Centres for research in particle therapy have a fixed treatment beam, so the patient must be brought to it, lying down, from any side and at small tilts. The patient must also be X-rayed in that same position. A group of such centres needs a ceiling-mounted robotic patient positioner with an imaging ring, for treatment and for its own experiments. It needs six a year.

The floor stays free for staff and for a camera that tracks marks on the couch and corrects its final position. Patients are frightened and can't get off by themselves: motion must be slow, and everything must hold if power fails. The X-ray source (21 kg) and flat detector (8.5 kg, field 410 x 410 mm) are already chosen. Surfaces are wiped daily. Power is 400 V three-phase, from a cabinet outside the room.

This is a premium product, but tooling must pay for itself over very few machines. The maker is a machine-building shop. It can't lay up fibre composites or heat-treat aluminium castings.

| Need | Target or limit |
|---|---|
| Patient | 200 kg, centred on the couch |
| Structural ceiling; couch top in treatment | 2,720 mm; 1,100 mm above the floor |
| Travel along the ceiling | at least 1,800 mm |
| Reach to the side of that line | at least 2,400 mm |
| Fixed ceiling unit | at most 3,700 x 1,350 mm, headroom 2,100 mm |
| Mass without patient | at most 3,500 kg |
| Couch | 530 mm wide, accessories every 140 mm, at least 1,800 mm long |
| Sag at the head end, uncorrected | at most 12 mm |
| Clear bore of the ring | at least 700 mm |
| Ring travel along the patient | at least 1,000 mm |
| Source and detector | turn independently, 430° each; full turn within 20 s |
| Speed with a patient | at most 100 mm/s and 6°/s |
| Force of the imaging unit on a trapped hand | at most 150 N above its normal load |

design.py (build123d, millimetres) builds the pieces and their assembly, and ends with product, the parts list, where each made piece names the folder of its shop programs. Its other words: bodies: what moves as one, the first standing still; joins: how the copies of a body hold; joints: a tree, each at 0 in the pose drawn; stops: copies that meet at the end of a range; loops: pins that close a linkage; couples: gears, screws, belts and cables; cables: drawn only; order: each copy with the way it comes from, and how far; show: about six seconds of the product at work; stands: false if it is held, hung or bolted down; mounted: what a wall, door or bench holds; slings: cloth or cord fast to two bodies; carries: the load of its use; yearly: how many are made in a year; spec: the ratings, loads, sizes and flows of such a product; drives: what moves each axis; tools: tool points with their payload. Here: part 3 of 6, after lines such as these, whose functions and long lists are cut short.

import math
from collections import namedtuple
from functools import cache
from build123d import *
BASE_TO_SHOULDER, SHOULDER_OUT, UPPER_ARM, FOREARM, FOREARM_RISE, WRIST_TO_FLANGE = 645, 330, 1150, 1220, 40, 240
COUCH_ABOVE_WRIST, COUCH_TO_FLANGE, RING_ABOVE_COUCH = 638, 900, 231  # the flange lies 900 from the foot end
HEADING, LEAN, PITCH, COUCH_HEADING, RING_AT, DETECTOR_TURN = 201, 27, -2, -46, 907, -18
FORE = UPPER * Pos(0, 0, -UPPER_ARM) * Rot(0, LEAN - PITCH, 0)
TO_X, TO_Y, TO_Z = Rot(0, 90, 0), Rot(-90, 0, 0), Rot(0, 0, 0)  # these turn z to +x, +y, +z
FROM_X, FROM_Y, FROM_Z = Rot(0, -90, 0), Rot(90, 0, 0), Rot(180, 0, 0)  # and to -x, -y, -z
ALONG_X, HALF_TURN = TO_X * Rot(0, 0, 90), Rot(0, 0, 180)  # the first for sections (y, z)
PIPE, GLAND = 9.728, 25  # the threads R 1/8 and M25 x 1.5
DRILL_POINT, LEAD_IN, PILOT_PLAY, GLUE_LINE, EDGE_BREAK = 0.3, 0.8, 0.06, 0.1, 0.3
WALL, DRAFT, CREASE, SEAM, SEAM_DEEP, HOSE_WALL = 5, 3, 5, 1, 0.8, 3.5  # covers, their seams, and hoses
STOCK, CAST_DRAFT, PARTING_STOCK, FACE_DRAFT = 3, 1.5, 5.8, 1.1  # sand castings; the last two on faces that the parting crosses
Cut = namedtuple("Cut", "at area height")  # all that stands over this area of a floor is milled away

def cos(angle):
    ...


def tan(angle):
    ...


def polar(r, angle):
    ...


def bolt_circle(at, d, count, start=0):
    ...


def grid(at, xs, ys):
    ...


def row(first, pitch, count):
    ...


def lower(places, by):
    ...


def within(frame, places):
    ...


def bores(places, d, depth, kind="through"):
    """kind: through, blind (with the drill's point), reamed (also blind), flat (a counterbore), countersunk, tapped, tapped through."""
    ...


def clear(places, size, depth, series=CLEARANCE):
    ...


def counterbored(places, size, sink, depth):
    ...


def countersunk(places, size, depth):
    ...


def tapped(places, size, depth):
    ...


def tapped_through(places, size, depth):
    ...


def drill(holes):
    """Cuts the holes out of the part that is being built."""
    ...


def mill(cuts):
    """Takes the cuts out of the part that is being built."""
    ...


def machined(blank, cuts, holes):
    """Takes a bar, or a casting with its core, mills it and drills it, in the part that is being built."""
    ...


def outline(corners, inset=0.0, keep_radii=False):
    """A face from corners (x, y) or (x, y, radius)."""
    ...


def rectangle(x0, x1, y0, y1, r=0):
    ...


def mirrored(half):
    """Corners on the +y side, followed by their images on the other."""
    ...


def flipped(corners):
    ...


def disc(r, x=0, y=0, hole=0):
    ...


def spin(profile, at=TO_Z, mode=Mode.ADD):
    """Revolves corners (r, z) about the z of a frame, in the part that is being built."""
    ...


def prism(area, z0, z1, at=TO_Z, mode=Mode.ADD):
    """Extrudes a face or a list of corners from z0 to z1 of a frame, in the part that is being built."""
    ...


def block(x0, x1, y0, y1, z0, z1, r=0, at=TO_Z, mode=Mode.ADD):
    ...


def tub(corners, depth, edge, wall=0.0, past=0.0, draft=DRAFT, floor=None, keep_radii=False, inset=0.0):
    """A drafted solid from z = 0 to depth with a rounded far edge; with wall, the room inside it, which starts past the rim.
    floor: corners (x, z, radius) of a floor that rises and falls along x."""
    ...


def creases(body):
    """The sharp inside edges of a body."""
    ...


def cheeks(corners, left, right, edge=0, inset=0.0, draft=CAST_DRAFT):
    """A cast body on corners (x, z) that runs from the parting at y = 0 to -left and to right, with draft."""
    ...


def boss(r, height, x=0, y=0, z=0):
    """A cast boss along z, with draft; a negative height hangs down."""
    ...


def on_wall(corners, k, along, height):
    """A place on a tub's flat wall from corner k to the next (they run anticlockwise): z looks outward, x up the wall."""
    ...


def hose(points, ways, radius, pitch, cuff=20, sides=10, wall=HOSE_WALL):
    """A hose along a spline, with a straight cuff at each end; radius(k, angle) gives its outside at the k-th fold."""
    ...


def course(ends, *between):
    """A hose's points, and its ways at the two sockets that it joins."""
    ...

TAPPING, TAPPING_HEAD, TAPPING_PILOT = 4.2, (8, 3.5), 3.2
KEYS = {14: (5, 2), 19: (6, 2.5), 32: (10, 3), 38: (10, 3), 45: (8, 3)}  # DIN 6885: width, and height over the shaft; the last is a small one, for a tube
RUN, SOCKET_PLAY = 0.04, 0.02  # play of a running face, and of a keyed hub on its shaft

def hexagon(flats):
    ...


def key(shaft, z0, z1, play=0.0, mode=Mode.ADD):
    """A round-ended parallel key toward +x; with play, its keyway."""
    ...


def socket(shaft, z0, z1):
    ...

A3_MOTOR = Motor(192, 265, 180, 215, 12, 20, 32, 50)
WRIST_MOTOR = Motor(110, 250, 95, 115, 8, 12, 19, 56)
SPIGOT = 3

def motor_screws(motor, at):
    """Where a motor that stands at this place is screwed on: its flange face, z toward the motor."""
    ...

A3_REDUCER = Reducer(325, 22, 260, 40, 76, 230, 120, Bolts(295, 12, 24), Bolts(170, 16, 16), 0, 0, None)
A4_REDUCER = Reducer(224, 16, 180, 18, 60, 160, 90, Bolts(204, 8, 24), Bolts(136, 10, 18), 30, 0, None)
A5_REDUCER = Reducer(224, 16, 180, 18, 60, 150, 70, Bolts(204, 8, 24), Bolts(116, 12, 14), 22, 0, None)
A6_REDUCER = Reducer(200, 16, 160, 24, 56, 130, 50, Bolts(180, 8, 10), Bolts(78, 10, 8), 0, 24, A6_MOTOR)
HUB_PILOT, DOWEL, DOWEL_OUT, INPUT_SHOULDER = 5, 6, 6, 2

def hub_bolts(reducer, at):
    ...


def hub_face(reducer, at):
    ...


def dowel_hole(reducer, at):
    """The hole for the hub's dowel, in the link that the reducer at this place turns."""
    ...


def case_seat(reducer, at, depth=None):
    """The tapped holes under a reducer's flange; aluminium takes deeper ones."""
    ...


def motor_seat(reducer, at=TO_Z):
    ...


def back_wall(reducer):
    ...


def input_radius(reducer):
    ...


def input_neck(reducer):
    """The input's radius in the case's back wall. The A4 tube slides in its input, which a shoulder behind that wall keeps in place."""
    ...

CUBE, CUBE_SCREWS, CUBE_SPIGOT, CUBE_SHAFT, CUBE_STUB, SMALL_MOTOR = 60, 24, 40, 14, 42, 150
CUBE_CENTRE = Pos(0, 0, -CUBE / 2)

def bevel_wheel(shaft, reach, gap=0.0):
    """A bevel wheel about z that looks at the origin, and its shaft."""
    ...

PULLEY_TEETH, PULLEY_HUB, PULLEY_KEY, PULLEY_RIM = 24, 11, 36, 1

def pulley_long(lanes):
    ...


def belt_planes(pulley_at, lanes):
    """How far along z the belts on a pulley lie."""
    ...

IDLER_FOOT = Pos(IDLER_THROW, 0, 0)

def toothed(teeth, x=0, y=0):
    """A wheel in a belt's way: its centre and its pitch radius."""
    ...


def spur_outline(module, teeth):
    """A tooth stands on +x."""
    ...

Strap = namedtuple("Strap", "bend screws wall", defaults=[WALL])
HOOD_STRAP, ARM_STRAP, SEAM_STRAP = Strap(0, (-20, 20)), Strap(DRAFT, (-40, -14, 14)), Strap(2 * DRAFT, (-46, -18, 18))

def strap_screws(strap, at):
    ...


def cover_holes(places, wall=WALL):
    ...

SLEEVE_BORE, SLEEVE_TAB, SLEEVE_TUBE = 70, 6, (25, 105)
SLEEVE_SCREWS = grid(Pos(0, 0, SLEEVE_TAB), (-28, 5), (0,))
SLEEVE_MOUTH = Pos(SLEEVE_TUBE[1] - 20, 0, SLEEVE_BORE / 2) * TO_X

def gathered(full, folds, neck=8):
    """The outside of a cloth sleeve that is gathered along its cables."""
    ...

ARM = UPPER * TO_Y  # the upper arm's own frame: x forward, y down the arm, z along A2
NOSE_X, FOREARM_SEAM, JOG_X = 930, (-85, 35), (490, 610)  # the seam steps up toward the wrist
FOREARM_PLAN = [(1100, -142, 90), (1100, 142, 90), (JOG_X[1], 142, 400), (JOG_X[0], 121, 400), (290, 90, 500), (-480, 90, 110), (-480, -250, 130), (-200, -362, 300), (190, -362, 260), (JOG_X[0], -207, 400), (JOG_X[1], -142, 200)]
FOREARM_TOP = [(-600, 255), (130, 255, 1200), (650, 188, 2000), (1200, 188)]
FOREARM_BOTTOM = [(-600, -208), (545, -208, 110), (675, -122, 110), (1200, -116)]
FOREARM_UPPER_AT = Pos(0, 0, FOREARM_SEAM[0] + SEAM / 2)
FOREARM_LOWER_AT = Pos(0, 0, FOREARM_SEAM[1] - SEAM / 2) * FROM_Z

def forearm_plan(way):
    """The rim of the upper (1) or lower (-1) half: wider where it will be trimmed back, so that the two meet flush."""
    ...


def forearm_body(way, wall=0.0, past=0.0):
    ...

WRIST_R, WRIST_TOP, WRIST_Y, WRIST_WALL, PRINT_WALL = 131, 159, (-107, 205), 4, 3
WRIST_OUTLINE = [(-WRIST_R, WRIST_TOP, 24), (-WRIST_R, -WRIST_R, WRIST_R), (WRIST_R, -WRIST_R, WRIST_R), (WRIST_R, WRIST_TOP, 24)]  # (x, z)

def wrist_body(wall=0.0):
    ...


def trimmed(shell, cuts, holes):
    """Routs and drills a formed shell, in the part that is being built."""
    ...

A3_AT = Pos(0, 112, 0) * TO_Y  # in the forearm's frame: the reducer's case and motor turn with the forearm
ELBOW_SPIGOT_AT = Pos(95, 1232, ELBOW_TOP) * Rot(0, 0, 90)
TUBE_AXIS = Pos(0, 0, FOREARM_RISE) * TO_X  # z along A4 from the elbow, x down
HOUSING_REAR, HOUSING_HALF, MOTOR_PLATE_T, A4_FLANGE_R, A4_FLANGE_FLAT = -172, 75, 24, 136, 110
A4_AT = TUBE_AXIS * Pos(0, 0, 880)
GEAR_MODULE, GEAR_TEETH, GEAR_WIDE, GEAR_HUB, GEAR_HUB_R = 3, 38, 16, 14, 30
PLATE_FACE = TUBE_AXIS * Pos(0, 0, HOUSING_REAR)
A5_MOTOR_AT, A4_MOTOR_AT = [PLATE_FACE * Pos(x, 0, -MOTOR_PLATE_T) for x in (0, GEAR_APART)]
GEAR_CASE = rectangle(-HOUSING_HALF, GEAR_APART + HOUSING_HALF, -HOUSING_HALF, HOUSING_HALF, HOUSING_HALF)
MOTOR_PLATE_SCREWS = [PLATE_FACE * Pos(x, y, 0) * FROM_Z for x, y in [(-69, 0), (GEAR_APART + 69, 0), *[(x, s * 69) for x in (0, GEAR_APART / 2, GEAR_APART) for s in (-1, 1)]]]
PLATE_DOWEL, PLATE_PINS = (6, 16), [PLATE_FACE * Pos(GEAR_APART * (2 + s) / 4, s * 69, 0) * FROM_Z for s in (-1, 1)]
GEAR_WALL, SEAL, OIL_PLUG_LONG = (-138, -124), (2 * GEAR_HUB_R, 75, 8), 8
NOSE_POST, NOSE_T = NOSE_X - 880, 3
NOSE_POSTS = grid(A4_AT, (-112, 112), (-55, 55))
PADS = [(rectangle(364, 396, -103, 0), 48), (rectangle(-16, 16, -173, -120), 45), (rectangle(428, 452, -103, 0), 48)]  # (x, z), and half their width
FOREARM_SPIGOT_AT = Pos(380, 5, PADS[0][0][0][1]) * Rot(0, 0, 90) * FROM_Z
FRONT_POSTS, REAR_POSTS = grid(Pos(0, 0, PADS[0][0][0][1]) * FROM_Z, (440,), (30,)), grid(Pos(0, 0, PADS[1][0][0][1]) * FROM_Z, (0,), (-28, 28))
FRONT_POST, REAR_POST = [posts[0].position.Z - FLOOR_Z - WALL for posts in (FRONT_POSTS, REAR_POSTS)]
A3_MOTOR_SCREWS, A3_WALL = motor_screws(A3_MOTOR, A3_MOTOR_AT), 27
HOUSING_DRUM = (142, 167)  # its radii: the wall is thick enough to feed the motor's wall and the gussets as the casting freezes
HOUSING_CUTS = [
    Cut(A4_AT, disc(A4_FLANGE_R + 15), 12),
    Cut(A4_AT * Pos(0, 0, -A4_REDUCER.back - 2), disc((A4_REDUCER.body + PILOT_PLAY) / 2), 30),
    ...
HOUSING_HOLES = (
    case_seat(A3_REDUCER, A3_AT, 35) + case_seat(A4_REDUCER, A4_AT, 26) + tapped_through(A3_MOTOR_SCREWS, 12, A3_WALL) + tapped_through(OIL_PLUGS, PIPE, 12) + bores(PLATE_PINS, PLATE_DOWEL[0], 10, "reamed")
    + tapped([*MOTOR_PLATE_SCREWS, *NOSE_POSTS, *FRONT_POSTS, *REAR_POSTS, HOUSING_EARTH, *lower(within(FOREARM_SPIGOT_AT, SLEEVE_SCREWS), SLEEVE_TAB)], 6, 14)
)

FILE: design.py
@cache
def housing_casting():
    rear, front, (room, drum) = HOUSING_REAR - STOCK, A4_AT.position.X + STOCK, HOUSING_DRUM
    with BuildPart() as body:
        spin([(0, 100), (72, 100), (73, 300, 200), (86, 500, 200), (82, 780, 60), (104, front - 45, 20), (A4_FLANGE_R, front - 27), (A4_FLANGE_R, front), (0, front)], TUBE_AXIS)
        for y in (-A4_FLANGE_FLAT - 50, A4_FLANGE_FLAT):
            block(700, 1000, y, y + 50, -200, 200, mode=Mode.SUBTRACT)
        with BuildPart():
            prism(GEAR_CASE, rear - 5, 0, TUBE_AXIS)
            add(cheeks(rectangle(rear - HOUSING_HALF * tan(CAST_DRAFT), 50, -300, 300), 100, 100), mode=Mode.INTERSECT)
        add(boss(drum, A3_AT.position.Y + STOCK).moved(TO_Y))
        add(boss(drum, HOUSING_HALF + STOCK).moved(FROM_Y))
        add(cheeks([(30, 160, 8), (440, 116, 8), (440, -64, 8), (75, -145, 8)], 16, 16, 6))  # gussets lead the tube's load into the drum
        for pad, half in PADS:
            add(cheeks([(x, z - 10 * (z == pad[0][1]), 6) for x, z, _ in pad], half, half))
    with BuildPart() as core:
        spin([(0, 0), (56, 0), (59, 300, 200), (72, 500, 200), (68, 780, 60), (87, front - 40), (87, front + 10), (0, front + 10)], TUBE_AXIS)
        with BuildPart():  # its print leaves the flange flat
            spin([(0, front), (A4_FLANGE_R + 6, front), (A4_FLANGE_R + 6, front + 40), (0, front + 45)], TUBE_AXIS)
            block(700, 1000, -A4_FLANGE_FLAT - 6, A4_FLANGE_FLAT + 6, -200, 200, mode=Mode.INTERSECT)
        with BuildPart():
            prism(outline(GEAR_CASE, 12), rear - 50, 0, TUBE_AXIS)
            add(cheeks(rectangle(rear - 45, 50, -300, 300), 100, 100), mode=Mode.INTERSECT)
        spin([(0, -110), (78, -110), (80, A3_WALL - HOUSING_HALF), (room, A3_WALL - HOUSING_HALF, 8), (room, 66, 12), (127, 66), (125, 150), (0, 150)], TO_Y)
        prism(GEAR_CASE, GEAR_WALL[0] - 15, GEAR_WALL[1], TUBE_AXIS, Mode.SUBTRACT)
        prism(outline(GEAR_CASE, 12), GEAR_WALL[0] - 20, GEAR_WALL[0], TUBE_AXIS)
        prism(disc(SEAL[1] / 2 - 4), *GEAR_WALL, TUBE_AXIS)
        for pad, half in PADS:  # these leave the pads' faces flat
            with BuildPart():
                add(cheeks(rectangle(pad[0][0] - 8, pad[1][0] + 8, pad[0][1] - 30, 0), half + 8, half + 8))
                block(-100, 600, -100, 100, -300, pad[0][1], mode=Mode.INTERSECT)
    return body.part, core.part


def make_arm_housing():
    with BuildPart() as housing:
        machined(housing_casting(), HOUSING_CUTS, HOUSING_HOLES)
    return housing.part


def make_a3_input():
    """The A3 reducer's input gear, long enough to reach the motor on the far side; z = 0 is the motor's flange."""
    back, r = A3_AT.position.Y - A3_REDUCER.back + HOUSING_HALF, input_radius(A3_REDUCER)
    with BuildPart() as gear:
        spin([(0, SPIGOT + 2), (22, SPIGOT + 2), (22, 54), (15, 58), (15, back - 8), (r, back - 2), (r, back + A3_REDUCER.back + A3_REDUCER.length / 2), (0, back + A3_REDUCER.back + A3_REDUCER.length / 2)])
        socket(A3_MOTOR.shaft, 0, A3_MOTOR.stub)
    return gear.part


A4_TUBE, A5_TUBE, TUBE_SLOT, TUBE_BEARING = (46, 32), (26, 18), 6.08, (45, 58, 7)
A4_SOCKET, A5_SOCKET, TUBE_END_PLAY = 905, 975, 2  # the floors of the hubs that the tubes drive: each tube ends short of its floor
A4_TUBE_Z, A5_TUBE_Z = (HOUSING_REAR - TUBE_BEARING[2], A4_SOCKET - TUBE_END_PLAY), (HOUSING_REAR - MOTOR_PLATE_T + SPIGOT + 1, A5_SOCKET - TUBE_END_PLAY)
WHEEL_Z, WHEEL_BORE, A4_SEAT, A5_SEAT, TUBE_SEAT = (HOUSING_REAR + 2, GEAR_WALL[1] + 2), TUBE_BEARING[0], 45.02, 25, 45  # the tubes' ends are ground to these diameters, over this length
MOTOR_PLATE_HOLES = (
    clear(lower(MOTOR_PLATE_SCREWS, -MOTOR_PLATE_T), 6, MOTOR_PLATE_T) + tapped([p for at in (A4_MOTOR_AT, A5_MOTOR_AT) for p in motor_screws(WRIST_MOTOR, at)], 8, 15)
    + bores([p * FROM_Z for p in PLATE_PINS], PLATE_DOWEL[0] + 0.03, 9, "reamed")
)


def make_motor_plate():
    with BuildPart() as plate:
        prism(GEAR_CASE, -MOTOR_PLATE_T, 0, PLATE_FACE)
        for at in (A4_MOTOR_AT, A5_MOTOR_AT):
            prism(disc((WRIST_MOTOR.spigot + PILOT_PLAY) / 2), 0, SPIGOT + 1, at, Mode.SUBTRACT)
            prism(disc(27), 0, MOTOR_PLATE_T, at, Mode.SUBTRACT)
        prism(disc((TUBE_BEARING[1] + PILOT_PLAY) / 2), -TUBE_BEARING[2], 0, PLATE_FACE, Mode.SUBTRACT)
        drill(MOTOR_PLATE_HOLES)
    return plate.part


def key_slot(tube, z0, z1):
    """Through one wall of a connecting tube, toward +x; it takes the key of the shaft or hub that it joins."""
    return Cut(Pos(tube[1] / 2 - 2, 0, 0) * TO_X, outline(rectangle(-z1, -z0, -TUBE_SLOT / 2, TUBE_SLOT / 2, TUBE_SLOT / 2)), tube[0] / 2)


WHEEL_KEY_LONG, WHEEL_KEY_HIGH = 36, 7
WHEEL_KEY = rectangle(-WHEEL_Z[1] + 6, -WHEEL_Z[1] + 6 + WHEEL_KEY_LONG, *[s * KEYS[WHEEL_BORE][0] / 2 for s in (-1, 1)], KEYS[WHEEL_BORE][0] / 2)
WHEEL_TURN = Rot(0, 0, 180 / GEAR_TEETH)  # of the A4 tube and all on it, so that the gears mesh
WHEEL_KEY_AT = Pos(WHEEL_BORE / 2 + KEYS[WHEEL_BORE][1] - WHEEL_KEY_HIGH, 0, 0) * TO_X  # the floor of its seat in the tube
A4_TUBE_CUTS = [key_slot(A4_TUBE, A4_TUBE_Z[1] - 36, A4_TUBE_Z[1] + 8), Cut(WHEEL_KEY_AT, outline(WHEEL_KEY), WHEEL_KEY_HIGH)]
A5_TUBE_CUTS = [key_slot(A5_TUBE, A5_TUBE_Z[0] - 8, A5_MOTOR_AT.position.X + WRIST_MOTOR.stub - 3), key_slot(A5_TUBE, A5_TUBE_Z[1] - 18, A5_TUBE_Z[1] + 8)]
GEAR_SCREW = Pos(0, 0, GEAR_WIDE + GEAR_HUB / 2) * TO_X
GEAR_HOLES = tapped_through([GEAR_SCREW * Pos(0, 0, GEAR_HUB_R)], 6, GEAR_HUB_R - WRIST_MOTOR.shaft / 2)
WHEEL_AT, DRIVER_GEAR_AT = TUBE_AXIS * Pos(0, 0, WHEEL_Z[0]) * WHEEL_TURN, A4_MOTOR_AT * Pos(0, 0, MOTOR_PLATE_T + 2)
TUBE_SCREW = Pos(0, 0, A5_MOTOR_AT.position.X + WRIST_MOTOR.stub - 8) * FROM_X  # it holds the A5 tube on its motor's shaft, and the far end slides
A5_TUBE_HOLES = bores([Pos(0, 0, A5_TUBE_Z[0]) * FROM_Z], WRIST_MOTOR.shaft + RUN, WRIST_MOTOR.stub, "reamed") + tapped_through([TUBE_SCREW * Pos(0, 0, A5_TUBE[0] / 2)], 4, (A5_TUBE[0] - A5_TUBE[1]) / 2)


def make_a4_tube():
    with BuildPart() as tube:
        prism(disc(A4_SEAT / 2, hole=A4_TUBE[1] / 2), *A4_TUBE_Z)
        prism(disc(A4_TUBE[0] / 2, hole=A4_TUBE[1] / 2), WHEEL_Z[1], A4_TUBE_Z[1] - TUBE_SEAT)
        mill(A4_TUBE_CUTS)
    return tube.part


def make_a5_tube():
    """It whirls at 2,800 rpm, and runs at 1,500."""
    with BuildPart() as tube:
        prism(disc(A5_SEAT / 2, hole=A5_TUBE[1] / 2), *A5_TUBE_Z)
        prism(disc(A5_TUBE[0] / 2, hole=A5_TUBE[1] / 2), A5_TUBE_Z[0], A5_TUBE_Z[1] - TUBE_SEAT)
        mill(A5_TUBE_CUTS)
        drill(A5_TUBE_HOLES)
    return tube.part

def keyed_bore(d, z0, z1):
    """A hub's bore for a connecting tube, with its lead-in and its fixed key."""
    r = d / 2 + 0.02
    spin([(0, z0), (r + LEAD_IN, z0), (r, z0 + LEAD_IN), (r, z1), (0, z1)], mode=Mode.SUBTRACT)
    block(r - 3.4, r + 1, -3, 3, max(z1 - 28, z0 + 1), z1 - 1)


def make_a4_input():
    end = A4_SOCKET - A4_AT.position.X
    with BuildPart() as gear:
        prism(disc(input_radius(A4_REDUCER), hole=A4_REDUCER.bore / 2), back_wall(A4_REDUCER) + 0.5, A4_REDUCER.length / 2)
        prism(disc(input_neck(A4_REDUCER)), -A4_REDUCER.back, 0)
        keyed_bore(A4_SEAT, -A4_REDUCER.back, end)
    return gear.part


def make_motor_gear():
    with BuildPart() as gear:
        prism(spur_outline(GEAR_MODULE, GEAR_TEETH), 0, GEAR_WIDE)
        prism(disc(GEAR_HUB_R), GEAR_WIDE, GEAR_WIDE + GEAR_HUB)
        socket(WRIST_MOTOR.shaft, 0, GEAR_WIDE + GEAR_HUB)
        drill(GEAR_HOLES)
    return gear.part


def make_tube_gear():
    """Keyed, and shrunk on against the tube's shoulder; the seal runs on its ground hub."""
    long = WHEEL_Z[1] - WHEEL_Z[0]
    with BuildPart() as gear:
        prism(spur_outline(GEAR_MODULE, GEAR_TEETH), 0, GEAR_WIDE)
        spin([(0, GEAR_WIDE), (GEAR_HUB_R, GEAR_WIDE), (GEAR_HUB_R, long - 2 * LEAD_IN), (GEAR_HUB_R - LEAD_IN, long), (0, long)])
        prism(disc(WHEEL_BORE / 2), 0, long, mode=Mode.SUBTRACT)
        key(WHEEL_BORE, 0, long, 0.02, Mode.SUBTRACT)
    return gear.part


def make_wheel_key():
    with BuildPart() as bar:
        prism(WHEEL_KEY, 0, WHEEL_KEY_HIGH)
    return bar.part


def make_shaft_seal():
    """Its lip looks to -z."""
    lip, out, wide = SEAL[0] / 2 - 0.3, SEAL[1] / 2 + 0.02, SEAL[2]
    with BuildPart() as seal:
        spin([(out, 0), (out, wide - LEAD_IN), (out - LEAD_IN, wide), (lip + 1.2, wide), (lip + 1.2, 4), (lip, 2), (lip + 1, 1), (lip + 3, 1), (lip + 3, wide - 2), (out - 2, wide - 2), (out - 2, 0)])
    return seal.part


def forearm_wall(k, along, z):
    """A place on the side k of the forearm's upper cover, so far along it and at this height."""
    return FOREARM_UPPER_AT * on_wall(forearm_plan(1), k, along, z - FOREARM_UPPER_AT.position.Z)


def forearm_seam(k, along, z):
    """A strap's place on the seam: its bent end lies in the upper cover."""
    return forearm_wall(k, along, z) * Rot(0, -2 * DRAFT, 0)


FOREARM_STRAPS = [forearm_seam(k, along, FOREARM_SEAM[high]) for k, along, high in ((1, 275, 1), (3, 36, 0), (4, 620, 0), (5, 170, 0), (7, 195, 0), (10, 215, 1))]
FOREARM_SEAM_SCREWS = [strap_screws(SEAM_STRAP, at) for at in FOREARM_STRAPS]
FOREARM_SCREWS = lower(FRONT_POSTS, -FRONT_POST - WALL) + lower(REAR_POSTS, -REAR_POST - WALL)
ELBOW_FLANGE, ELBOW_FLANGE_T, ELBOW_BOLT, ELBOW_BORE, ELBOW_BEND, ELBOW_TWIST, HOSE_D = 120, 8, 48, 70, 80, -25, 104
ELBOW_SCREWS = [Pos(x * ELBOW_BOLT, y * ELBOW_BOLT, 0) for x, y in ((-1, -1), (-1, 1), (1, 1))]  # the fourth corner lies under the bend
FOREARM_ELBOW_AT = forearm_wall(8, 175, 60) * Rot(0, 0, -90 - ELBOW_TWIST)
CONDUIT_D, FITTING_R, FITTING_LONG, FITTING_SEAT, FITTING_NUT = 25, 16, 22, 4, 5  # the A6 motor's cables cross the wrist in a conduit of their own
FOREARM_FITTING_AT = forearm_wall(10, 160, 100)
JOG = [(JOG_X[0] - 90, FOREARM_SEAM[0]), (JOG_X[0], FOREARM_SEAM[0], 50), (JOG_X[1], FOREARM_SEAM[1], 50), (JOG_X[1] + 60, FOREARM_SEAM[1])]
ELBOW_MOUTH, FLARE, NEAR_SIDE, FAR_SIDE = A3_REDUCER.flange / 2 + 10, 10, Pos(0, 62, 0) * TO_Y, Pos(0, -125, 0) * FROM_Y


def side_cuts(corners):
    """Trims both sides of a forearm cover to the stepped seam; corners are (x, z)."""
    return [Cut(NEAR_SIDE, outline(flipped(corners), -SEAM / 2), 90), Cut(FAR_SIDE * Pos(0, 0, 5), outline(corners, -SEAM / 2), 135)]


FOREARM_UPPER_CUTS = [
    *side_cuts([*JOG[:3], (1000, FOREARM_SEAM[1]), (1000, -120), (JOG[0][0], -120)]),
    Cut(NEAR_SIDE, outline([(s * (ELBOW_MOUTH / cos(FLARE) + z * tan(FLARE)), z, r) for s, z, r in ((-1, -ELBOW_MOUTH, ELBOW_MOUTH), (1, -ELBOW_MOUTH, ELBOW_MOUTH), (1, 120, 0), (-1, 120, 0))]), 35),
]
FOREARM_LOWER_CUTS = [
    Cut(Pos(0, 0, FOREARM_SEAM[0] - SEAM / 2), outline(rectangle(-540, JOG[0][0] + 65, -420, 180)), 125),
    *side_cuts([*JOG, (JOG[3][0], 70), (JOG[0][0], 70)]),
    Cut(NEAR_SIDE, disc(ELBOW_MOUTH), 40),
    Cut(NEAR_SIDE, outline(rectangle(FOREARM_SPIGOT_AT.position.X - 55, FOREARM_SPIGOT_AT.position.X + 55, 60, 185, 12)), 70),
]
FOREARM_UPPER_HOLES = cover_holes([screws[-1] for screws in FOREARM_SEAM_SCREWS]) + clear(within(FOREARM_ELBOW_AT, ELBOW_SCREWS), 6, WALL) + bores([FOREARM_ELBOW_AT], 40, WALL) + bores([FOREARM_FITTING_AT], GLAND + 0.5, WALL)
FOREARM_LOWER_HOLES = cover_holes([p for screws in FOREARM_SEAM_SCREWS for p in screws[:-1]]) + clear(FOREARM_SCREWS, 6, WALL)


@cache
def forearm_shell(way):
    at = FOREARM_UPPER_AT if way > 0 else FOREARM_LOWER_AT
    with BuildPart() as shell:
        add(forearm_body(way).moved(at))
        add(forearm_body(way, WALL, 5).moved(at), mode=Mode.SUBTRACT)
        block(NOSE_X - SEAM / 2, 1500, -500, 500, -500, 500, mode=Mode.SUBTRACT)
    return shell.part


def make_upper_forearm_cover():
    with BuildPart() as cover:
        trimmed(forearm_shell(1), FOREARM_UPPER_CUTS, FOREARM_UPPER_HOLES)
    return cover.part


def make_lower_forearm_cover():
    with BuildPart() as cover:
        trimmed(forearm_shell(-1), FOREARM_LOWER_CUTS, FOREARM_LOWER_HOLES)
    return cover.part


NOSE_SCREWS = lower(NOSE_POSTS, -NOSE_POST - NOSE_T)


def make_nose_plate(way):
    """The upper (1) or lower (-1) half; they meet in line with the covers' seam."""
    half, seam, (end, r) = FOREARM_PLAN[1][1], FOREARM_SEAM[1], (FOREARM_TOP[-1][1], 60) if way > 0 else (FOREARM_BOTTOM[-1][1], 50)
    with BuildPart() as plate:
        prism(mirrored([(FOREARM_RISE - end, half - abs(end - seam) * tan(DRAFT), r), (FOREARM_RISE - seam - way * SEAM / 2, half)]), NOSE_X, NOSE_X + NOSE_T, TUBE_AXIS)
        prism(disc(A4_REDUCER.body / 2 + 3), NOSE_X, NOSE_X + NOSE_T, TUBE_AXIS, Mode.SUBTRACT)
        drill(clear(NOSE_SCREWS, 6, NOSE_T))
    return plate.part


BACKING_T = 6
BACKING_HOLES = tapped_through(lower(ELBOW_SCREWS, -BACKING_T), 6, BACKING_T)


def make_backing_plate():
    with BuildPart() as plate:
        block(*[s * ELBOW_FLANGE / 2 for s in (-1, 1, -1, 1)], 0, BACKING_T, 12)
        prism(disc(ELBOW_BORE / 2), 0, BACKING_T, mode=Mode.SUBTRACT)
        drill(BACKING_HOLES)
    return plate.part


ELBOW_END = Rot(0, 0, ELBOW_TWIST) * Pos(ELBOW_BEND, 0, ELBOW_FLANGE_T + 4 + ELBOW_BEND) * TO_X  # the collar's root
HOSE_SEAT = ELBOW_END * Pos(0, 0, 12)


def make_hose_elbow():
    r, start, collar = HOSE_D / 2, ELBOW_FLANGE_T + 4, 36
    with BuildPart() as elbow:
        block(*[s * ELBOW_FLANGE / 2 for s in (-1, 1, -1, 1)], 0, ELBOW_FLANGE_T, 14)
        prism(disc(r + 2), ELBOW_FLANGE_T, start)
        revolve(disc(r - 3, hole=ELBOW_BORE / 2).moved(Pos(0, 0, start)), Axis((*polar(ELBOW_BEND, ELBOW_TWIST), start), (*polar(1, ELBOW_TWIST + 90), 0)), 90)
        spin([(ELBOW_BORE / 2, 0), (r + 2, 0), (r + 3, 10), (r + 9, 12, 2), (r + 9, 24, 3), (r + 4, 25), (r + 4, collar, 2), (r + 0.02, collar), (r + 0.02, 12), (ELBOW_BORE / 2, 12)], ELBOW_END)
        prism(disc(ELBOW_BORE / 2), 0, start, mode=Mode.SUBTRACT)
        drill(clear(lower(ELBOW_SCREWS, -ELBOW_FLANGE_T), 6, ELBOW_FLANGE_T))
    return elbow.part


def make_conduit_fitting():
    """Its clip grips the conduit's folds, and its insert the cables."""
    r, thread = CONDUIT_D / 2 + 0.02, WALL + FITTING_NUT + 1
    with BuildPart() as fitting:
        spin([(9.5, -thread), (GLAND / 2, -thread), (GLAND / 2, 0), (FITTING_R, 0), (FITTING_R, FITTING_LONG, 2), (r, FITTING_LONG), (r, FITTING_SEAT), (9.5, FITTING_SEAT)])
    return fitting.part


NUT_HOLES = tapped_through([TO_Z], GLAND, FITTING_NUT)


def make_fitting_nut():
    with BuildPart() as nut:
        prism(hexagon(30), -FITTING_NUT, 0)
        drill(NUT_HOLES)
    return nut.part


ELBOW_COURSE = course((FORE.inverse() * ARM * ELBOW_SPIGOT_AT * SLEEVE_MOUTH, FOREARM_SPIGOT_AT * SLEEVE_MOUTH), (200, 325, -165), (280, 322, -218), (365, 230, -186))


def make_elbow_sleeve():
    """Its gathers let out 920 of cloth; the way round the elbow at the ends of A3's range takes 860, which the loom draws from its slack in the upper arm."""
    with BuildPart() as sleeve:
        add(hose(*ELBOW_COURSE, gathered(57, 14), 9.2))
    return sleeve.part


# ---------------------------------------------------------------- wrist: fork and head
FORK_BACK, FORK_T, FORK_R, SIDE_ARM_Y, SIDE_ARM_R = hub_face(A4_REDUCER, A4_AT).position.X - FOREARM, 20, 90, (-139, -109), 80
FORK_FACE = Pos(FORK_BACK, 0, 0) * TO_X
A4_IN_FORK, A5_AT, A6_AT = FORK_FACE * Pos(0, 0, -A4_REDUCER.length), Pos(0, -44, 0) * FROM_Y, Pos(0, 0, 152) * Rot(0, 0, 90)
A6_MOTOR_AT = motor_seat(A6_REDUCER, A6_AT)
BEVEL_BOX_AT = FORK_FACE * Pos(0, 0, FORK_T + CUBE / 2)  # its centre; the input comes along z
BELT_APART, SIDE_ARM_OUT = -BEVEL_BOX_AT.position.X, Pos(0, SIDE_ARM_Y[0], 0) * FROM_Y
CROSS_AT = Pos(-BELT_APART, -CUBE / 2, 0) * FROM_Y
WRIST_PULLEYS = [SIDE_ARM_OUT * Pos(x, 0, 2 + pulley_long(2)) * FROM_Z for x in (-BELT_APART, 0)]
WRIST_BELTS = [SIDE_ARM_OUT * Pos(0, 0, z) for z in belt_planes(SIDE_ARM_OUT.inverse() * WRIST_PULLEYS[0], 2)]
PULLEY_BEARING, PULLEY_JOURNAL, PULLEY_SHOULDER = (20, 37, 9), 20.01, 2  # it takes the belts' pull off the A5 reducer's input shaft
PULLEY_BEARING_AT = SIDE_ARM_OUT * Pos(0, 0, -PULLEY_BEARING[2])
FORK_BOLTS = lower(hub_bolts(A4_REDUCER, FORK_FACE), -9.5)
SIDE_ARM_BOLTS = hub_bolts(A5_REDUCER, SIDE_ARM_OUT)
BEVEL_BOX_SCREWS = grid(FORK_FACE * Pos(0, 0, FORK_T), (-CUBE_SCREWS, CUBE_SCREWS), (-CUBE_SCREWS, CUBE_SCREWS))
BELT_COVER_SCREWS, BELT_COVER_HIGH = grid(SIDE_ARM_OUT, (-245, -70), (-58, 58)), 42
WRIST_IDLER = (-BELT_APART / 2, 21.5)
WRIST_WHEELS, WRIST_IDLER_AT = [toothed(PULLEY_TEETH, -BELT_APART), toothed(PULLEY_TEETH), toothed(PULLEY_TEETH, *WRIST_IDLER)], SIDE_ARM_OUT * Pos(*WRIST_IDLER, 0)
FORK_CUTS = [
    Cut(FORK_FACE * FROM_Z, outline(rectangle(-110, 110, -110, 150)), 12),
    Cut(FORK_FACE * FROM_Z * Pos(0, 0, -HUB_PILOT - 1), disc((A4_REDUCER.pilot + PILOT_PLAY) / 2), 18),
    Cut(FORK_FACE * FROM_Z * Pos(0, 0, -FORK_T - 8), disc(18), 30),
    Cut(FORK_FACE * Pos(0, 0, FORK_T), outline(rectangle(-42, 42, -42, 115, 10)), 10),
    Cut(hub_face(A5_REDUCER, A5_AT) * FROM_Z, disc(95), 5),
    Cut(hub_face(A5_REDUCER, A5_AT) * FROM_Z * Pos(0, 0, -HUB_PILOT - 1), disc((A5_REDUCER.pilot + PILOT_PLAY) / 2), 10),
    Cut(PULLEY_BEARING_AT, disc((PULLEY_BEARING[1] + PILOT_PLAY) / 2), PULLEY_BEARING[2] + 1),
    Cut(SIDE_ARM_OUT * Pos(0, 0, -36), disc(PULLEY_BEARING[1] / 2 - PULLEY_SHOULDER), 37),
    Cut(SIDE_ARM_OUT * Pos(-BELT_APART, 0, -32), disc(CUBE_SPIGOT / 2 + 0.1), 33),
]
FORK_HOLES = (
    counterbored(lower(FORK_BOLTS, -16.5), 10, 16.5, FORK_T + 6) + dowel_hole(A4_REDUCER, A4_IN_FORK) + counterbored(SIDE_ARM_BOLTS, 12, 13, 35) + dowel_hole(A5_REDUCER, A5_AT)
    + tapped_through(BEVEL_BOX_SCREWS, 5, FORK_T - HUB_PILOT - 1) + tapped([WRIST_IDLER_AT * IDLER_FOOT], 6, 11) + tapped(BELT_COVER_SCREWS[:2], 5, 11) + tapped_through(BELT_COVER_SCREWS[2:], 5, SIDE_ARM_Y[1] - SIDE_ARM_Y[0])
)


@cache
def fork_casting():
    parting, reach = Pos(0, SIDE_ARM_Y[1], 0), FORK_R - SIDE_ARM_Y[1]
    back, front, high = FORK_BACK - PARTING_STOCK, FORK_BACK + FORK_T + PARTING_STOCK, FORK_R + 5
    with BuildPart() as body:
        add(cheeks(rectangle(back, front, -high, high, 8), 0, reach + 5, draft=FACE_DRAFT).moved(parting))
        with BuildPart():
            for z in (-high, high - 16):
                add(cheeks(rectangle(back + 9, -203, z, z + 16), 0, 130).moved(parting))
            prism([(back, -120), (-190, -120), (-190, -109), (front - 8, 10), (back, 10)], -120, 120, mode=Mode.INTERSECT)
        prism(mirrored([(130, 110), (0, 110), (0.1 - FORK_R, FORK_R + 2, FORK_R - 2)][::-1]), -400, 0, TO_X * Rot(0, 0, -90), Mode.INTERSECT)
        add(cheeks(mirrored([(back, high, 8), (-200, high, 200), (SIDE_ARM_R, SIDE_ARM_R - 4, SIDE_ARM_R - 5)]), SIDE_ARM_Y[1] - SIDE_ARM_Y[0], 0, 4).moved(parting))
        add(boss(A5_REDUCER.hub / 2 + 1, hub_face(A5_REDUCER, A5_AT).position.Y + STOCK - SIDE_ARM_Y[1]).moved(parting * TO_Y))
    return body.part, None


def make_wrist_fork():
    with BuildPart() as fork:
        machined(fork_casting(), FORK_CUTS, FORK_HOLES)
    return fork.part


CROSS_STUB = CROSS_AT.position.Y - WRIST_PULLEYS[0].position.Y


def bevel_input(gap=0.0):
    return [(0, gap - 13), (13 - gap, gap - 13), (17.7 + gap, -18), (17.7 + gap, -21 - gap), (16 + RUN * bool(gap), -21 - gap), (16 + RUN * bool(gap), -CUBE / 2), (0, -CUBE / 2)]


def make_bevel_box():
    half, out = CUBE / 2, BEVEL_BOX_AT.inverse() * CROSS_AT
    with BuildPart() as case:
        block(-half, half, -half, half, -half, half, 3)
        prism(disc(CUBE_SPIGOT / 2), 0, CROSS_AT.position.Y - SIDE_ARM_Y[0], out)
        spin(bevel_wheel(CUBE_SHAFT, 200, 0.5), out * CUBE_CENTRE, Mode.SUBTRACT)
        spin(bevel_input(0.5), mode=Mode.SUBTRACT)
        drill(clear(lower(within(BEVEL_BOX_AT.inverse(), BEVEL_BOX_SCREWS), -CUBE), 5, CUBE))
    return case.part


def make_bevel_box_input():
    with BuildPart() as wheel:
        spin(bevel_input())
        keyed_bore(A5_SEAT, -CUBE / 2, A5_SOCKET - FOREARM + BELT_APART)
    return wheel.part


def make_a5_input():
    end, r = A5_AT.position.Y - WRIST_PULLEYS[1].position.Y, PULLEY_JOURNAL / 2
    step = end - PULLEY_KEY
    with BuildPart() as gear:
        prism(disc(input_radius(A5_REDUCER)), -A5_REDUCER.back, A5_REDUCER.length / 2)
        spin([(0, 0), (r, 0), (r, step - LEAD_IN), (r - LEAD_IN, step), (CUBE_SHAFT / 2, step, LEAD_IN), (CUBE_SHAFT / 2, end), (0, end)])
        key(CUBE_SHAFT, step + 2, end - 2)
    return gear.part


def make_belt_cover():
    corners, t = mirrored([(FORK_BACK + 4, 72, 40), (74, 72, 72)]), PRINT_WALL
    with BuildPart() as cover:
        prism(corners, 0, BELT_COVER_HIGH, SIDE_ARM_OUT)
        fillet(cover.faces().sort_by(Axis.Y)[0].edges(), 6)
        prism(outline(corners, t), 0, BELT_COVER_HIGH - t, SIDE_ARM_OUT, Mode.SUBTRACT)
        for at in BELT_COVER_SCREWS:
            prism(disc(8), 0, BELT_COVER_HIGH - 1, at)
        drill(counterbored(lower(BELT_COVER_SCREWS, -BELT_COVER_HIGH), 5, 6, BELT_COVER_HIGH))
    return cover.part


HEAD_PARTING, HEAD_HALF_WIDE, HEAD_CHEEK, HEAD_SHELF, HEAD_POST, HEAD_CABLE, HEAD_CABLE_D = -24, 116, 26, (122, 112), 150, (76, 100), 22  # the shelf's underside: over the A5 reducer, and behind it
HEAD_POST_Y = 26
HEAD_POSTS = [Pos(x, HEAD_POST_Y, 0) * TO_Y for x in (100, -100)]
HEAD_CUTS = [
    Cut(A5_AT, outline([(-135, -135), (135, -135), (135, 119), (-135, 119)]), 5),
    Cut(A5_AT * Pos(0, 0, -21), disc((A5_REDUCER.body + PILOT_PLAY) / 2), 26),
    Cut(A6_AT, disc(150), 10),
    Cut(A6_AT * Pos(0, 0, -A6_REDUCER.back - 1), disc((A6_REDUCER.body + PILOT_PLAY) / 2), 35),
    Cut(Pos(0, 0, HEAD_SHELF[1] - 1), outline(rectangle(-49, 49, HEAD_PARTING + 0.5, 73, 11)), 45),  # the A6 motor hangs through this
]
HEAD_BUSHING, HEAD_BUSHING_AT = (18, HEAD_CABLE_D - GLUE_LINE, 20, 2), A5_AT * Pos(*HEAD_CABLE, 0)
HEAD_HOLES = case_seat(A5_REDUCER, A5_AT, 17) + case_seat(A6_REDUCER, A6_AT) + tapped(HEAD_POSTS, 6, 12) + bores([HEAD_BUSHING_AT], HEAD_CABLE_D, 20)


@cache
def head_casting():
    """An upright for A5 and a shelf for A6, with a deep cheek on each side."""
    parting, top, half = Pos(0, HEAD_PARTING, 0), A6_AT.position.Z + 2 * STOCK, HEAD_HALF_WIDE
    with BuildPart() as body:
        add(cheeks(rectangle(-half - 2, half + 2, HEAD_SHELF[0], top), 80, 0).moved(parting))
        add(cheeks(rectangle(-half - 2, half + 2, HEAD_SHELF[1], top), 0, 130).moved(parting))
        with BuildPart():
            for x in (-half, half - HEAD_CHEEK):
                add(cheeks(rectangle(x, x + HEAD_CHEEK, -60, 130), 0, 130).moved(parting))
            prism([(HEAD_PARTING, -40), (HEAD_POST_Y, -14), (HEAD_POST_Y, 14), (75, 130), (HEAD_PARTING, 130)], -130, 130, ALONG_X, Mode.INTERSECT)
        prism([(-half, HEAD_PARTING), (4 - half, -98, 68), (half - 4, -98, 68), (half, HEAD_PARTING), (half - 5, 101, 50), (5 - half, 101, 50)], -100, 200, mode=Mode.INTERSECT)
        add(cheeks([(half, top), (-half, top), (-half - 4, -115, 112), (half + 4, -115, 112)], HEAD_PARTING - A5_AT.position.Y + STOCK, 0).moved(parting))
    return body.part, None


def make_wrist_head():
    with BuildPart() as head:
        machined(head_casting(), HEAD_CUTS, HEAD_HOLES)
    return head.part


TOOL_FLANGE, TOOL_RECESS, TOOL_CIRCLE, TOOL_DOWEL = 200, (100, 14), 160, (10, 24)  # ISO 9409-1-160-11-M10
TOOL_FACE, TOOL_BACK = Pos(0, 0, WRIST_TO_FLANGE), hub_face(A6_REDUCER, A6_AT).position.Z
TOOL_PIN, *TOOL_BOLTS = bolt_circle(TOOL_FACE, TOOL_CIRCLE, 12)
TOOL_HUB_BOLTS = lower(hub_bolts(A6_REDUCER, TOOL_FACE * Rot(0, 0, 90)), TOOL_RECESS[1])
TOOL_HOLES = tapped(TOOL_BOLTS, 10, 20) + bores([TOOL_PIN], TOOL_DOWEL[0], 14, "reamed") + clear(TOOL_HUB_BOLTS, 10, WRIST_TO_FLANGE - TOOL_RECESS[1] - TOOL_BACK) + dowel_hole(A6_REDUCER, A6_AT)
TOOL_PROFILE = [
    ((A6_REDUCER.pilot + PILOT_PLAY) / 2, TOOL_BACK + LEAD_IN), ((A6_REDUCER.pilot + PILOT_PLAY) / 2 + LEAD_IN, TOOL_BACK), (TOOL_FLANGE / 2 - LEAD_IN, TOOL_BACK), (TOOL_FLANGE / 2, TOOL_BACK + LEAD_IN),
    (TOOL_FLANGE / 2, WRIST_TO_FLANGE - LEAD_IN), (TOOL_FLANGE / 2 - LEAD_IN, WRIST_TO_FLANGE), (TOOL_RECESS[0] / 2 + LEAD_IN, WRIST_TO_FLANGE), (TOOL_RECESS[0] / 2, WRIST_TO_FLANGE - LEAD_IN),
    (TOOL_RECESS[0] / 2, WRIST_TO_FLANGE - TOOL_RECESS[1]), ((A6_REDUCER.pilot + PILOT_PLAY) / 2, WRIST_TO_FLANGE - TOOL_RECESS[1]),
]


def make_tool_flange():
    with BuildPart() as flange:
        spin(TOOL_PROFILE)
        drill(TOOL_HOLES)
    return flange.part


def make_dowel(d, length):
    with BuildPart() as pin:
        prism(disc(d / 2), 0, length)
        chamfer(pin.edges().filter_by(GeomType.CIRCLE), 0.5)
    return pin.part


WRIST_STRAP, WRIST_STRAP_AT = Strap(0, (-14, 14, 40), WRIST_WALL), Pos(0, 160, WRIST_TOP)
WRIST_SEAM_SCREWS, WRIST_SCREWS = strap_screws(WRIST_STRAP, WRIST_STRAP_AT), lower(HEAD_POSTS, -HEAD_POST - WRIST_WALL)
HEAD_FITTING_AT = Pos(HEAD_CABLE[0], WRIST_Y[0] + FITTING_LONG, HEAD_CABLE[1]) * FROM_Y
PAD_T, PAD_Y, PAD_TOP, PAD_WRAP, PAD_CORNER = 2, (-92, 158), 132, 63, 12  # it wraps so many degrees under the wrist, and ends square to its face
PAD_SCREWS = [Pos(WRIST_R + PAD_T, 128, z) * TO_X for z in (76, 96, 116)]


def make_wrist_cover(front):
    side = 1 if front else -1
    with BuildPart() as cover:
        add(wrist_body())
        block(-200, 200, PAD_Y[1], 300, -SEAM / 2, SEAM / 2, mode=Mode.SUBTRACT)  # the seam across its side
        add(wrist_body(SEAM_DEEP))
        add(wrist_body(WRIST_WALL), mode=Mode.SUBTRACT)
        prism(disc(A6_REDUCER.flange / 2 + 3), WRIST_TOP - 10, WRIST_TOP, mode=Mode.SUBTRACT)
        prism(disc(A5_REDUCER.hub / 2 + 5), 95, 110, FROM_Y, Mode.SUBTRACT)
        if front:  # the well in which the A6 motor's conduit is held
            prism(disc(FITTING_R + 4), -WRIST_WALL, FITTING_LONG - 1, HEAD_FITTING_AT)
            prism(disc(FITTING_R + 1), 0, FITTING_LONG + 1, HEAD_FITTING_AT, Mode.SUBTRACT)
            drill(bores([HEAD_FITTING_AT], GLAND + 0.5, WRIST_WALL))
        with BuildPart():
            prism(disc(11), -WRIST_WALL, 20, WRIST_SCREWS[not front])
            if front:
                block(WRIST_R - 15, WRIST_R, 120, 136, 68, 124)
            add(wrist_body(1), mode=Mode.INTERSECT)
        block(side * SEAM / 2, -side * 200, -200, 300, -200, 200, mode=Mode.SUBTRACT)
        drill(counterbored(lower([WRIST_SCREWS[not front]], -20), 6, 20, 20 + WRIST_WALL) + cover_holes([p for p in WRIST_SEAM_SCREWS if p.position.X * side > 0], WRIST_WALL) + bores(PAD_SCREWS * front, TAPPING_PILOT, 17))
    return cover.part


def make_wrist_pad():
    with BuildPart() as pad:
        prism(outline(WRIST_OUTLINE, -PAD_T), -PAD_Y[1], -PAD_Y[0], FROM_Y)
        prism(WRIST_OUTLINE, -PAD_Y[1], -PAD_Y[0], FROM_Y, Mode.SUBTRACT)
        block(-PAD_TOP, 200, *PAD_Y, 0, 200, PAD_CORNER, TO_X, Mode.INTERSECT)
        block(-300, 0, *PAD_Y, -200, 200, PAD_CORNER, Rot(0, PAD_WRAP, 0) * TO_X, Mode.INTERSECT)
        drill(bores(PAD_SCREWS, 4.5, PAD_T))
    return pad.part


# ---------------------------------------------------------------- bow and couch top, in the couch's frame
COUCH_LONG, COUCH_HALF, COUCH_T, SKIN_T = 2000, 265, 64, 4
BOW_HALF, BOW_WAIST, BOW_TAPER, BOW_WALL, BOW_FLOOR, BOW_BEVEL, ADAPTER_R, ADAPTER_Z, BOW_NOSE = 255, (240, 180), 680, 36, 20, 16, 146, (-470, -322), 500
BOW_PLAN = mirrored([(-60, BOW_HALF), (*BOW_WAIST, 600), (BOW_TAPER, ADAPTER_R, 500), (COUCH_TO_FLANGE + ADAPTER_R, ADAPTER_R, ADAPTER_R)])
BOW_SIDE = [(14, 2 - COUCH_T), (-25, -368, 215), (680, -428, 100), (750, ADAPTER_Z[0], 40), (1100, ADAPTER_Z[0]), (1100, 2 - COUCH_T)]  # (x, z)
BOW_WINDOW = [(BOW_NOSE, -30), (BOW_NOSE, -112, 30), (135, -112, 25), (163, -271, 105), (740, ADAPTER_Z[1], 300), (1120, ADAPTER_Z[1]), (1120, -30)]
BOW_HAUNCH = [(-40, -100), (-40, -330), (55, -184, 60), (150, -146), (150, -100)]  # it leads the couch's moment round the corner into the side walls
HAUNCH_HOLLOW, HAUNCH_WINDOWS = [(30, -102, 12), (22, -196, 6), (45, -162, 40), (114, -134, 10), (114, -102, 10)], (-110, 0, 110)
BOW_SEAT = Pos(COUCH_TO_FLANGE, 0, WRIST_TO_FLANGE - COUCH_ABOVE_WRIST)
BOW_BOLTS = lower(within(BOW_SEAT * TOOL_FACE.inverse(), TOOL_BOLTS), BOW_SEAT.position.Z - ADAPTER_Z[1])
COUCH_BOLTS = grid(Pos(0, 0, -COUCH_T), (85, 265), (-140, -50, 50, 140))
BOW_ELBOW_AT, CAP_AT = Pos(770, -ADAPTER_R, -385) * FROM_Y * Rot(0, 0, -90), Pos(876, -ADAPTER_R, -369) * FROM_Y
CAP_R, CAP_T, CAP_SCREWS = 38, 16, bolt_circle(TO_Z, 46, 2, 95) + bolt_circle(TO_Z, 46, 2, 150)
PLUG_AT, BOW_SPIGOT_AT, SLIDE_BUFFER, SLIDE_BUFFER_AT = Pos(60, 79, -243) * TO_X, Pos(690, 50, -392) * Rot(0, 0, 180), (30, 30, 8, 12), Pos(BOW_NOSE - 6, 60, -84) * TO_X
BOW_EARTH, BOW_POCKET = BOW_SPIGOT_AT * Pos(-37, 46, 0), 36
BOW_CUTS = [
    Cut(Pos(0, 0, -COUCH_T), outline(rectangle(-20, BOW_NOSE + 20, -BOW_HALF - 20, BOW_HALF + 20)), 12),
    *[Cut(Pos(0, 0, -COUCH_T - BOW_POCKET), outline(rectangle(320, 470, *ys, 12)), BOW_POCKET + 1) for ys in ((-132, -58), (-42, 42), (58, 132))],
    Cut(Pos(COUCH_TO_FLANGE, 0, ADAPTER_Z[0]) * FROM_Z, outline(rectangle(-200, 160, -160, 160)), 10),
    Cut(BOW_SEAT * FROM_Z, disc((TOOL_FLANGE + PILOT_PLAY) / 2), 10),
]
BOW_HOLES = (
    counterbored(BOW_BOLTS, 10, 24, ADAPTER_Z[1] - BOW_SEAT.position.Z) + bores([BOW_SEAT * TOOL_FACE.inverse() * TOOL_PIN * FROM_Z], TOOL_DOWEL[0] + 0.05, 13, "blind") + tapped(COUCH_BOLTS, 10, 26)
    + tapped(within(BOW_ELBOW_AT, ELBOW_SCREWS) + lower(within(BOW_SPIGOT_AT, SLEEVE_SCREWS), SLEEVE_TAB) + [BOW_EARTH], 6, 14) + tapped(within(CAP_AT, CAP_SCREWS), 5, 12) + tapped([PLUG_AT], 16, 14)
    + tapped([SLIDE_BUFFER_AT], 8, 14)
)


@cache
def bow_casting():
    rise, slope = -200 * tan(FACE_DRAFT), math.degrees(math.atan((BOW_WAIST[1] - ADAPTER_R) / (BOW_TAPER - BOW_WAIST[0])))
    with BuildPart() as body:
        add(cheeks(BOW_SIDE, BOW_HALF + 10, BOW_HALF + 10, inset=rise, draft=FACE_DRAFT))
        prism(BOW_PLAN, -600, 0, mode=Mode.INTERSECT)
        sides = [f for f in body.faces() if abs(f.normal_at().Z) < 1e-6]
        fillet([e for e in body.edges() if sum(any(e.is_same(g) for g in f.edges()) for f in sides) == 1 and e.center().Z < -100], 10)
    with BuildPart() as core:
        prism(outline(BOW_PLAN, BOW_WALL), -600, BOW_WINDOW[1][1] - 8)
        prism(outline(BOW_SIDE, BOW_FLOOR), -300, 300, FROM_Y, Mode.INTERSECT)
        prism(BOW_HAUNCH, -300, 300, FROM_Y, Mode.SUBTRACT)
        prism(HAUNCH_HOLLOW, -170, 170, FROM_Y)
        for y in HAUNCH_WINDOWS:
            prism(disc(20, 70, y), -200, -130)
        block(830, 1200, -300, 300, -600, 0, mode=Mode.SUBTRACT)
        prism(disc(ADAPTER_R, COUCH_TO_FLANGE), -600, 0, mode=Mode.SUBTRACT)
        prism(disc(20), -80, 0, PLUG_AT, Mode.SUBTRACT)
        block(-50, 50, -24, 60, -60, 0, 10, BOW_SPIGOT_AT, Mode.SUBTRACT)
        add(cheeks(BOW_WINDOW, BOW_HALF + 10, BOW_HALF + 10, inset=rise, draft=FACE_DRAFT))
        for s, at in ((1, FROM_Y), (-1, TO_Y)):  # the bevel round the window
            face = Pos(BOW_TAPER, -s * ADAPTER_R, 0) * Rot(0, 0, s * slope) * Pos(-BOW_TAPER, s * BOW_BEVEL, 0) * at
            rim = [(700, -111.5, 20), *BOW_WINDOW[2:4], (700, -301, 20)]
            add(tub(rim if s > 0 else flipped(rim), BOW_BEVEL + 28, 0, draft=-45, keep_radii=False).moved(face))
        prism(disc(ELBOW_BORE / 2), -50, 20, BOW_ELBOW_AT)
        prism(disc(SLIDE_BUFFER[0] / 2 + 3), 0, 10, SLIDE_BUFFER_AT)
        spin([(0, 54), (62, 54, 8), (64, -8), (110, -8), (110, 54, 8), (128, 54, 8), (128, -58, 8), (TOOL_FLANGE / 2 + 5, -58), (TOOL_FLANGE / 2 + 5, -130), (0, -136)], BOW_SEAT)
    return body.part, core.part


def make_bow():
    with BuildPart() as bow:
        machined(bow_casting(), BOW_CUTS, BOW_HOLES)
    return bow.part


CAP_HOLES = counterbored(lower(CAP_SCREWS, -CAP_T), 5, 5, CAP_T)

CAP_PROFILE = [(0, 0), (CAP_R, 0), (CAP_R, CAP_T - 2), (CAP_R - 2, CAP_T), (0, CAP_T)]


def make_cap():
    with BuildPart() as cap:
        spin(CAP_PROFILE)
        drill(CAP_HOLES)
    return cap.part


def make_angled_plug():
    with BuildPart() as plug:
        spin([(0, -12), (8, -12), (8, 0), (15, 0), (15, 8), (12, 8), (12, 55), (9, 58), (9, 78), (0, 78)])
        spin([(0, 0), (13, 0), (13, 30), (11, 32), (11, 50), (0, 50)], Pos(0, 0, 24) * TO_X)
    return plug.part


# The couch is a sandwich of two high-modulus carbon plates and foam. With 200 kg on its middle, couch and bow together let the tip sag 6, and 10 with the ring at the head end.
EDGE_Y, GROOVE_Y, GROOVE_TOP, LIP_Y, FOOT_BLOCK, HEAD_BAR, PANEL = 215, 246, -22, (249, 244), 510, 20, rectangle(62, 288, -205, 205, 6)
SLIDE_Z, SLIDE_RAIL, SLIDE_STOP, SLIDE_PAD, SLIDE_BLOCK = -40, (15, 10), 28, 6, (43, 32, 16)  # miniature guide 15: rail wide and high; block long, wide and high
SLIDE_END = SLIDE_STOP + SLIDE_PAD
SLIDE_MODULE, SLIDE_TEETH, SLIDE_PINION, SLIDE_WHEEL, SLIDE_WIDE, SLIDE_BACK = 2, 200, 18, 66, 12, 16
SLIDE_DRIVE_Z, SLIDE_RACK_Y = 240, 212  # the rack lies under the far edge, out of the X-ray field, with its teeth inward
SLIDE_RACK_LONG = SLIDE_TEETH * math.pi * SLIDE_MODULE
SLIDE_RACK_AT = Pos(RING_AT + SLIDE_DRIVE_Z - 71.5 * math.pi * SLIDE_MODULE, SLIDE_RACK_Y, -COUCH_T - SLIDE_WIDE / 2) * FROM_Y
SLIDE_RACK_SCREWS = grid(Pos(0, -SLIDE_WIDE / 2, 6 - SLIDE_BACK) * FROM_Y, row(28, 80, 16), (0,))
SLIDE_RACK_HOLES, UNDER_RACK = countersunk(SLIDE_RACK_SCREWS, 4, SLIDE_WIDE), within(SLIDE_RACK_AT, lower(SLIDE_RACK_SCREWS, SLIDE_WIDE))
SKIN_HOLE = 8  # round the rack's screws: it takes up the scatter of a plate that comes cut to size, and the rack covers it
TARGET_SIZE, TARGETS = (20, 0.3), grid(Pos(0, 0, -COUCH_T) * FROM_Z, (700, 1300, 1900), (-180, 180))  # the room's camera tracks these, and the arm makes good the couch's sag
COUCH_SIDES = [Pos(COUCH_LONG / 2, 0, 0) * Rot(0, 0, turn) for turn in (0, 180)]
GROOVE_FLOOR = Pos(0, GROOVE_Y, SLIDE_Z) * TO_Y
SLIDE_RAIL_HOLES = counterbored(grid(GROOVE_FLOOR * Pos(0, 0, SLIDE_RAIL[1]), row(-940, 40, 48), (0,)), 3, 4.5, SLIDE_RAIL[1])
SLIDE_SCREWS = [hole.at for hole in SLIDE_RAIL_HOLES if hole.kind == "through"]  # a ledge under the rail bears the ring's weight
SLIDE_STOPS = grid(GROOVE_FLOOR, [s * (COUCH_LONG - SLIDE_STOP) / 2 for s in (-1, 1)], (0,))
SLIDE_PADS = grid(GROOVE_FLOOR, [s * (COUCH_LONG / 2 - SLIDE_STOP - SLIDE_PAD / 2) for s in (-1, 1)], (0,))
STOP_SCREWS, SLIDE_STOP_T = grid(TO_Z, (-7, 7), (0,)), 15
EDGE_HOLES = tapped(lower(SLIDE_SCREWS, SLIDE_RAIL[1]), 3, 8) + tapped([at * p for at in SLIDE_STOPS for p in STOP_SCREWS], 4, 12)
EDGE_RACK_HOLES = tapped_through(within(COUCH_SIDES[0].inverse(), lower(UNDER_RACK, SKIN_T)), 4, 10)  # the two edges are alike, but only the far one carries a rack
LEDGE_Z, EDGE_WEB = SLIDE_Z - SLIDE_RAIL[0] / 2, 13
EDGE_CUTS = [Cut(Pos(0, GROOVE_Y - EDGE_WEB, 0) * FROM_Y, outline(rectangle(40 - COUCH_LONG / 2, COUCH_LONG / 2 - 40, SKIN_T + 10 - COUCH_T, -SKIN_T - 5, 12)), 20)]
EDGE_SECTION = [(EDGE_Y, -SKIN_T), (COUCH_HALF, -SKIN_T), (COUCH_HALF, GROOVE_TOP), (GROOVE_Y, GROOVE_TOP), (GROOVE_Y, LEDGE_Z), (LIP_Y[0], LEDGE_Z), (LIP_Y[0], SKIN_T - COUCH_T), (EDGE_Y, SKIN_T - COUCH_T)]
INDEX_LONG, INDEX_X = 36, row(85, 140, 14)  # accessories index at 140
INDEX_SECTION = [(COUCH_HALF - 24, 0), (COUCH_HALF, 0), (COUCH_HALF, -15), (COUCH_HALF + 2, -15), (COUCH_HALF + 2, 4), (COUCH_HALF - 24, 4)]
FOOT_PANEL_SCREWS, RIB_HALF, RIB_BOSS = grid(TO_Z, (120, 230), (-140, 140)), 6, 16
FOOT_BLOCK_HOLES = counterbored(lower(COUCH_BOLTS, SKIN_T - COUCH_T), 10, 14, COUCH_T - 2 * SKIN_T) + tapped(lower(FOOT_PANEL_SCREWS, SKIN_T), 3, 7)
FOOT_PANEL_HOLES = countersunk(FOOT_PANEL_SCREWS, 3, SKIN_T)
SLIDE_STOP_HOLES = countersunk(lower(STOP_SCREWS, -SLIDE_STOP_T), 4, SLIDE_STOP_T)


def make_top_skin():
    with BuildPart() as skin:
        block(0, COUCH_LONG, -COUCH_HALF, COUCH_HALF, -SKIN_T, 0)
        prism(PANEL, -SKIN_T, 0, mode=Mode.SUBTRACT)
    return skin.part


def make_foot_panel():
    with BuildPart() as panel:
        prism(outline(PANEL, 0.5), -SKIN_T, 0)
        drill(FOOT_PANEL_HOLES)
    return panel.part


def make_bottom_skin():
    with BuildPart() as skin:
        block(0, COUCH_LONG, -LIP_Y[1], LIP_Y[1], -COUCH_T, SKIN_T - COUCH_T)
        drill(clear(lower(COUCH_BOLTS, -SKIN_T), 10, SKIN_T) + bores(UNDER_RACK, SKIN_HOLE, SKIN_T))
    return skin.part


def edge_bar():
    """Its two flanges and the rail's seat are milled parallel; it is bonded with the flanges against foot block and head bar, which set the rails' gauge."""
    with BuildPart() as bar:
        prism(EDGE_SECTION, -COUCH_LONG / 2, COUCH_LONG / 2, ALONG_X)
    return bar.part


def make_couch_edge():
    with BuildPart() as edge:
        machined((edge_bar(), None), EDGE_CUTS, EDGE_HOLES + EDGE_RACK_HOLES)
    return edge.part


def make_target():
    with BuildPart() as target:
        prism(disc(TARGET_SIZE[0] / 2), 0, TARGET_SIZE[1])
    return target.part


def make_foot_block():
    """A ribbed frame from the foot end to the bow's nose"""
    low, high, ribs = SKIN_T - COUCH_T, -SKIN_T, [RIB_HALF - EDGE_Y, *sorted({p.position.Y for p in COUCH_BOLTS}), EDGE_Y - RIB_HALF]
    with BuildPart() as frame:
        block(0, FOOT_BLOCK, -EDGE_Y, EDGE_Y, low, high)
        for y0, y1 in zip(ribs, ribs[1:]):
            block(2 * RIB_HALF, FOOT_BLOCK - 30, y0 + RIB_HALF, y1 - RIB_HALF, low, high, 10, mode=Mode.SUBTRACT)
        for at in COUCH_BOLTS:
            prism(disc(RIB_BOSS), SKIN_T, COUCH_T - SKIN_T, at)
        fillet([e for e in creases(frame.part) if e.geom_type == GeomType.LINE], 10)
        drill(FOOT_BLOCK_HOLES)
    return frame.part


def couch_filling(x0, x1):
    with BuildPart() as filling:
        block(x0, x1, -EDGE_Y, EDGE_Y, SKIN_T - COUCH_T, -SKIN_T)
    return filling.part


def make_couch_core():
    return couch_filling(FOOT_BLOCK, COUCH_LONG - HEAD_BAR)


def make_head_bar():
    return couch_filling(COUCH_LONG - HEAD_BAR, COUCH_LONG)


def make_index_piece():
    with BuildPart() as piece:
        prism(INDEX_SECTION, -INDEX_LONG / 2, INDEX_LONG / 2, ALONG_X)
    return piece.part
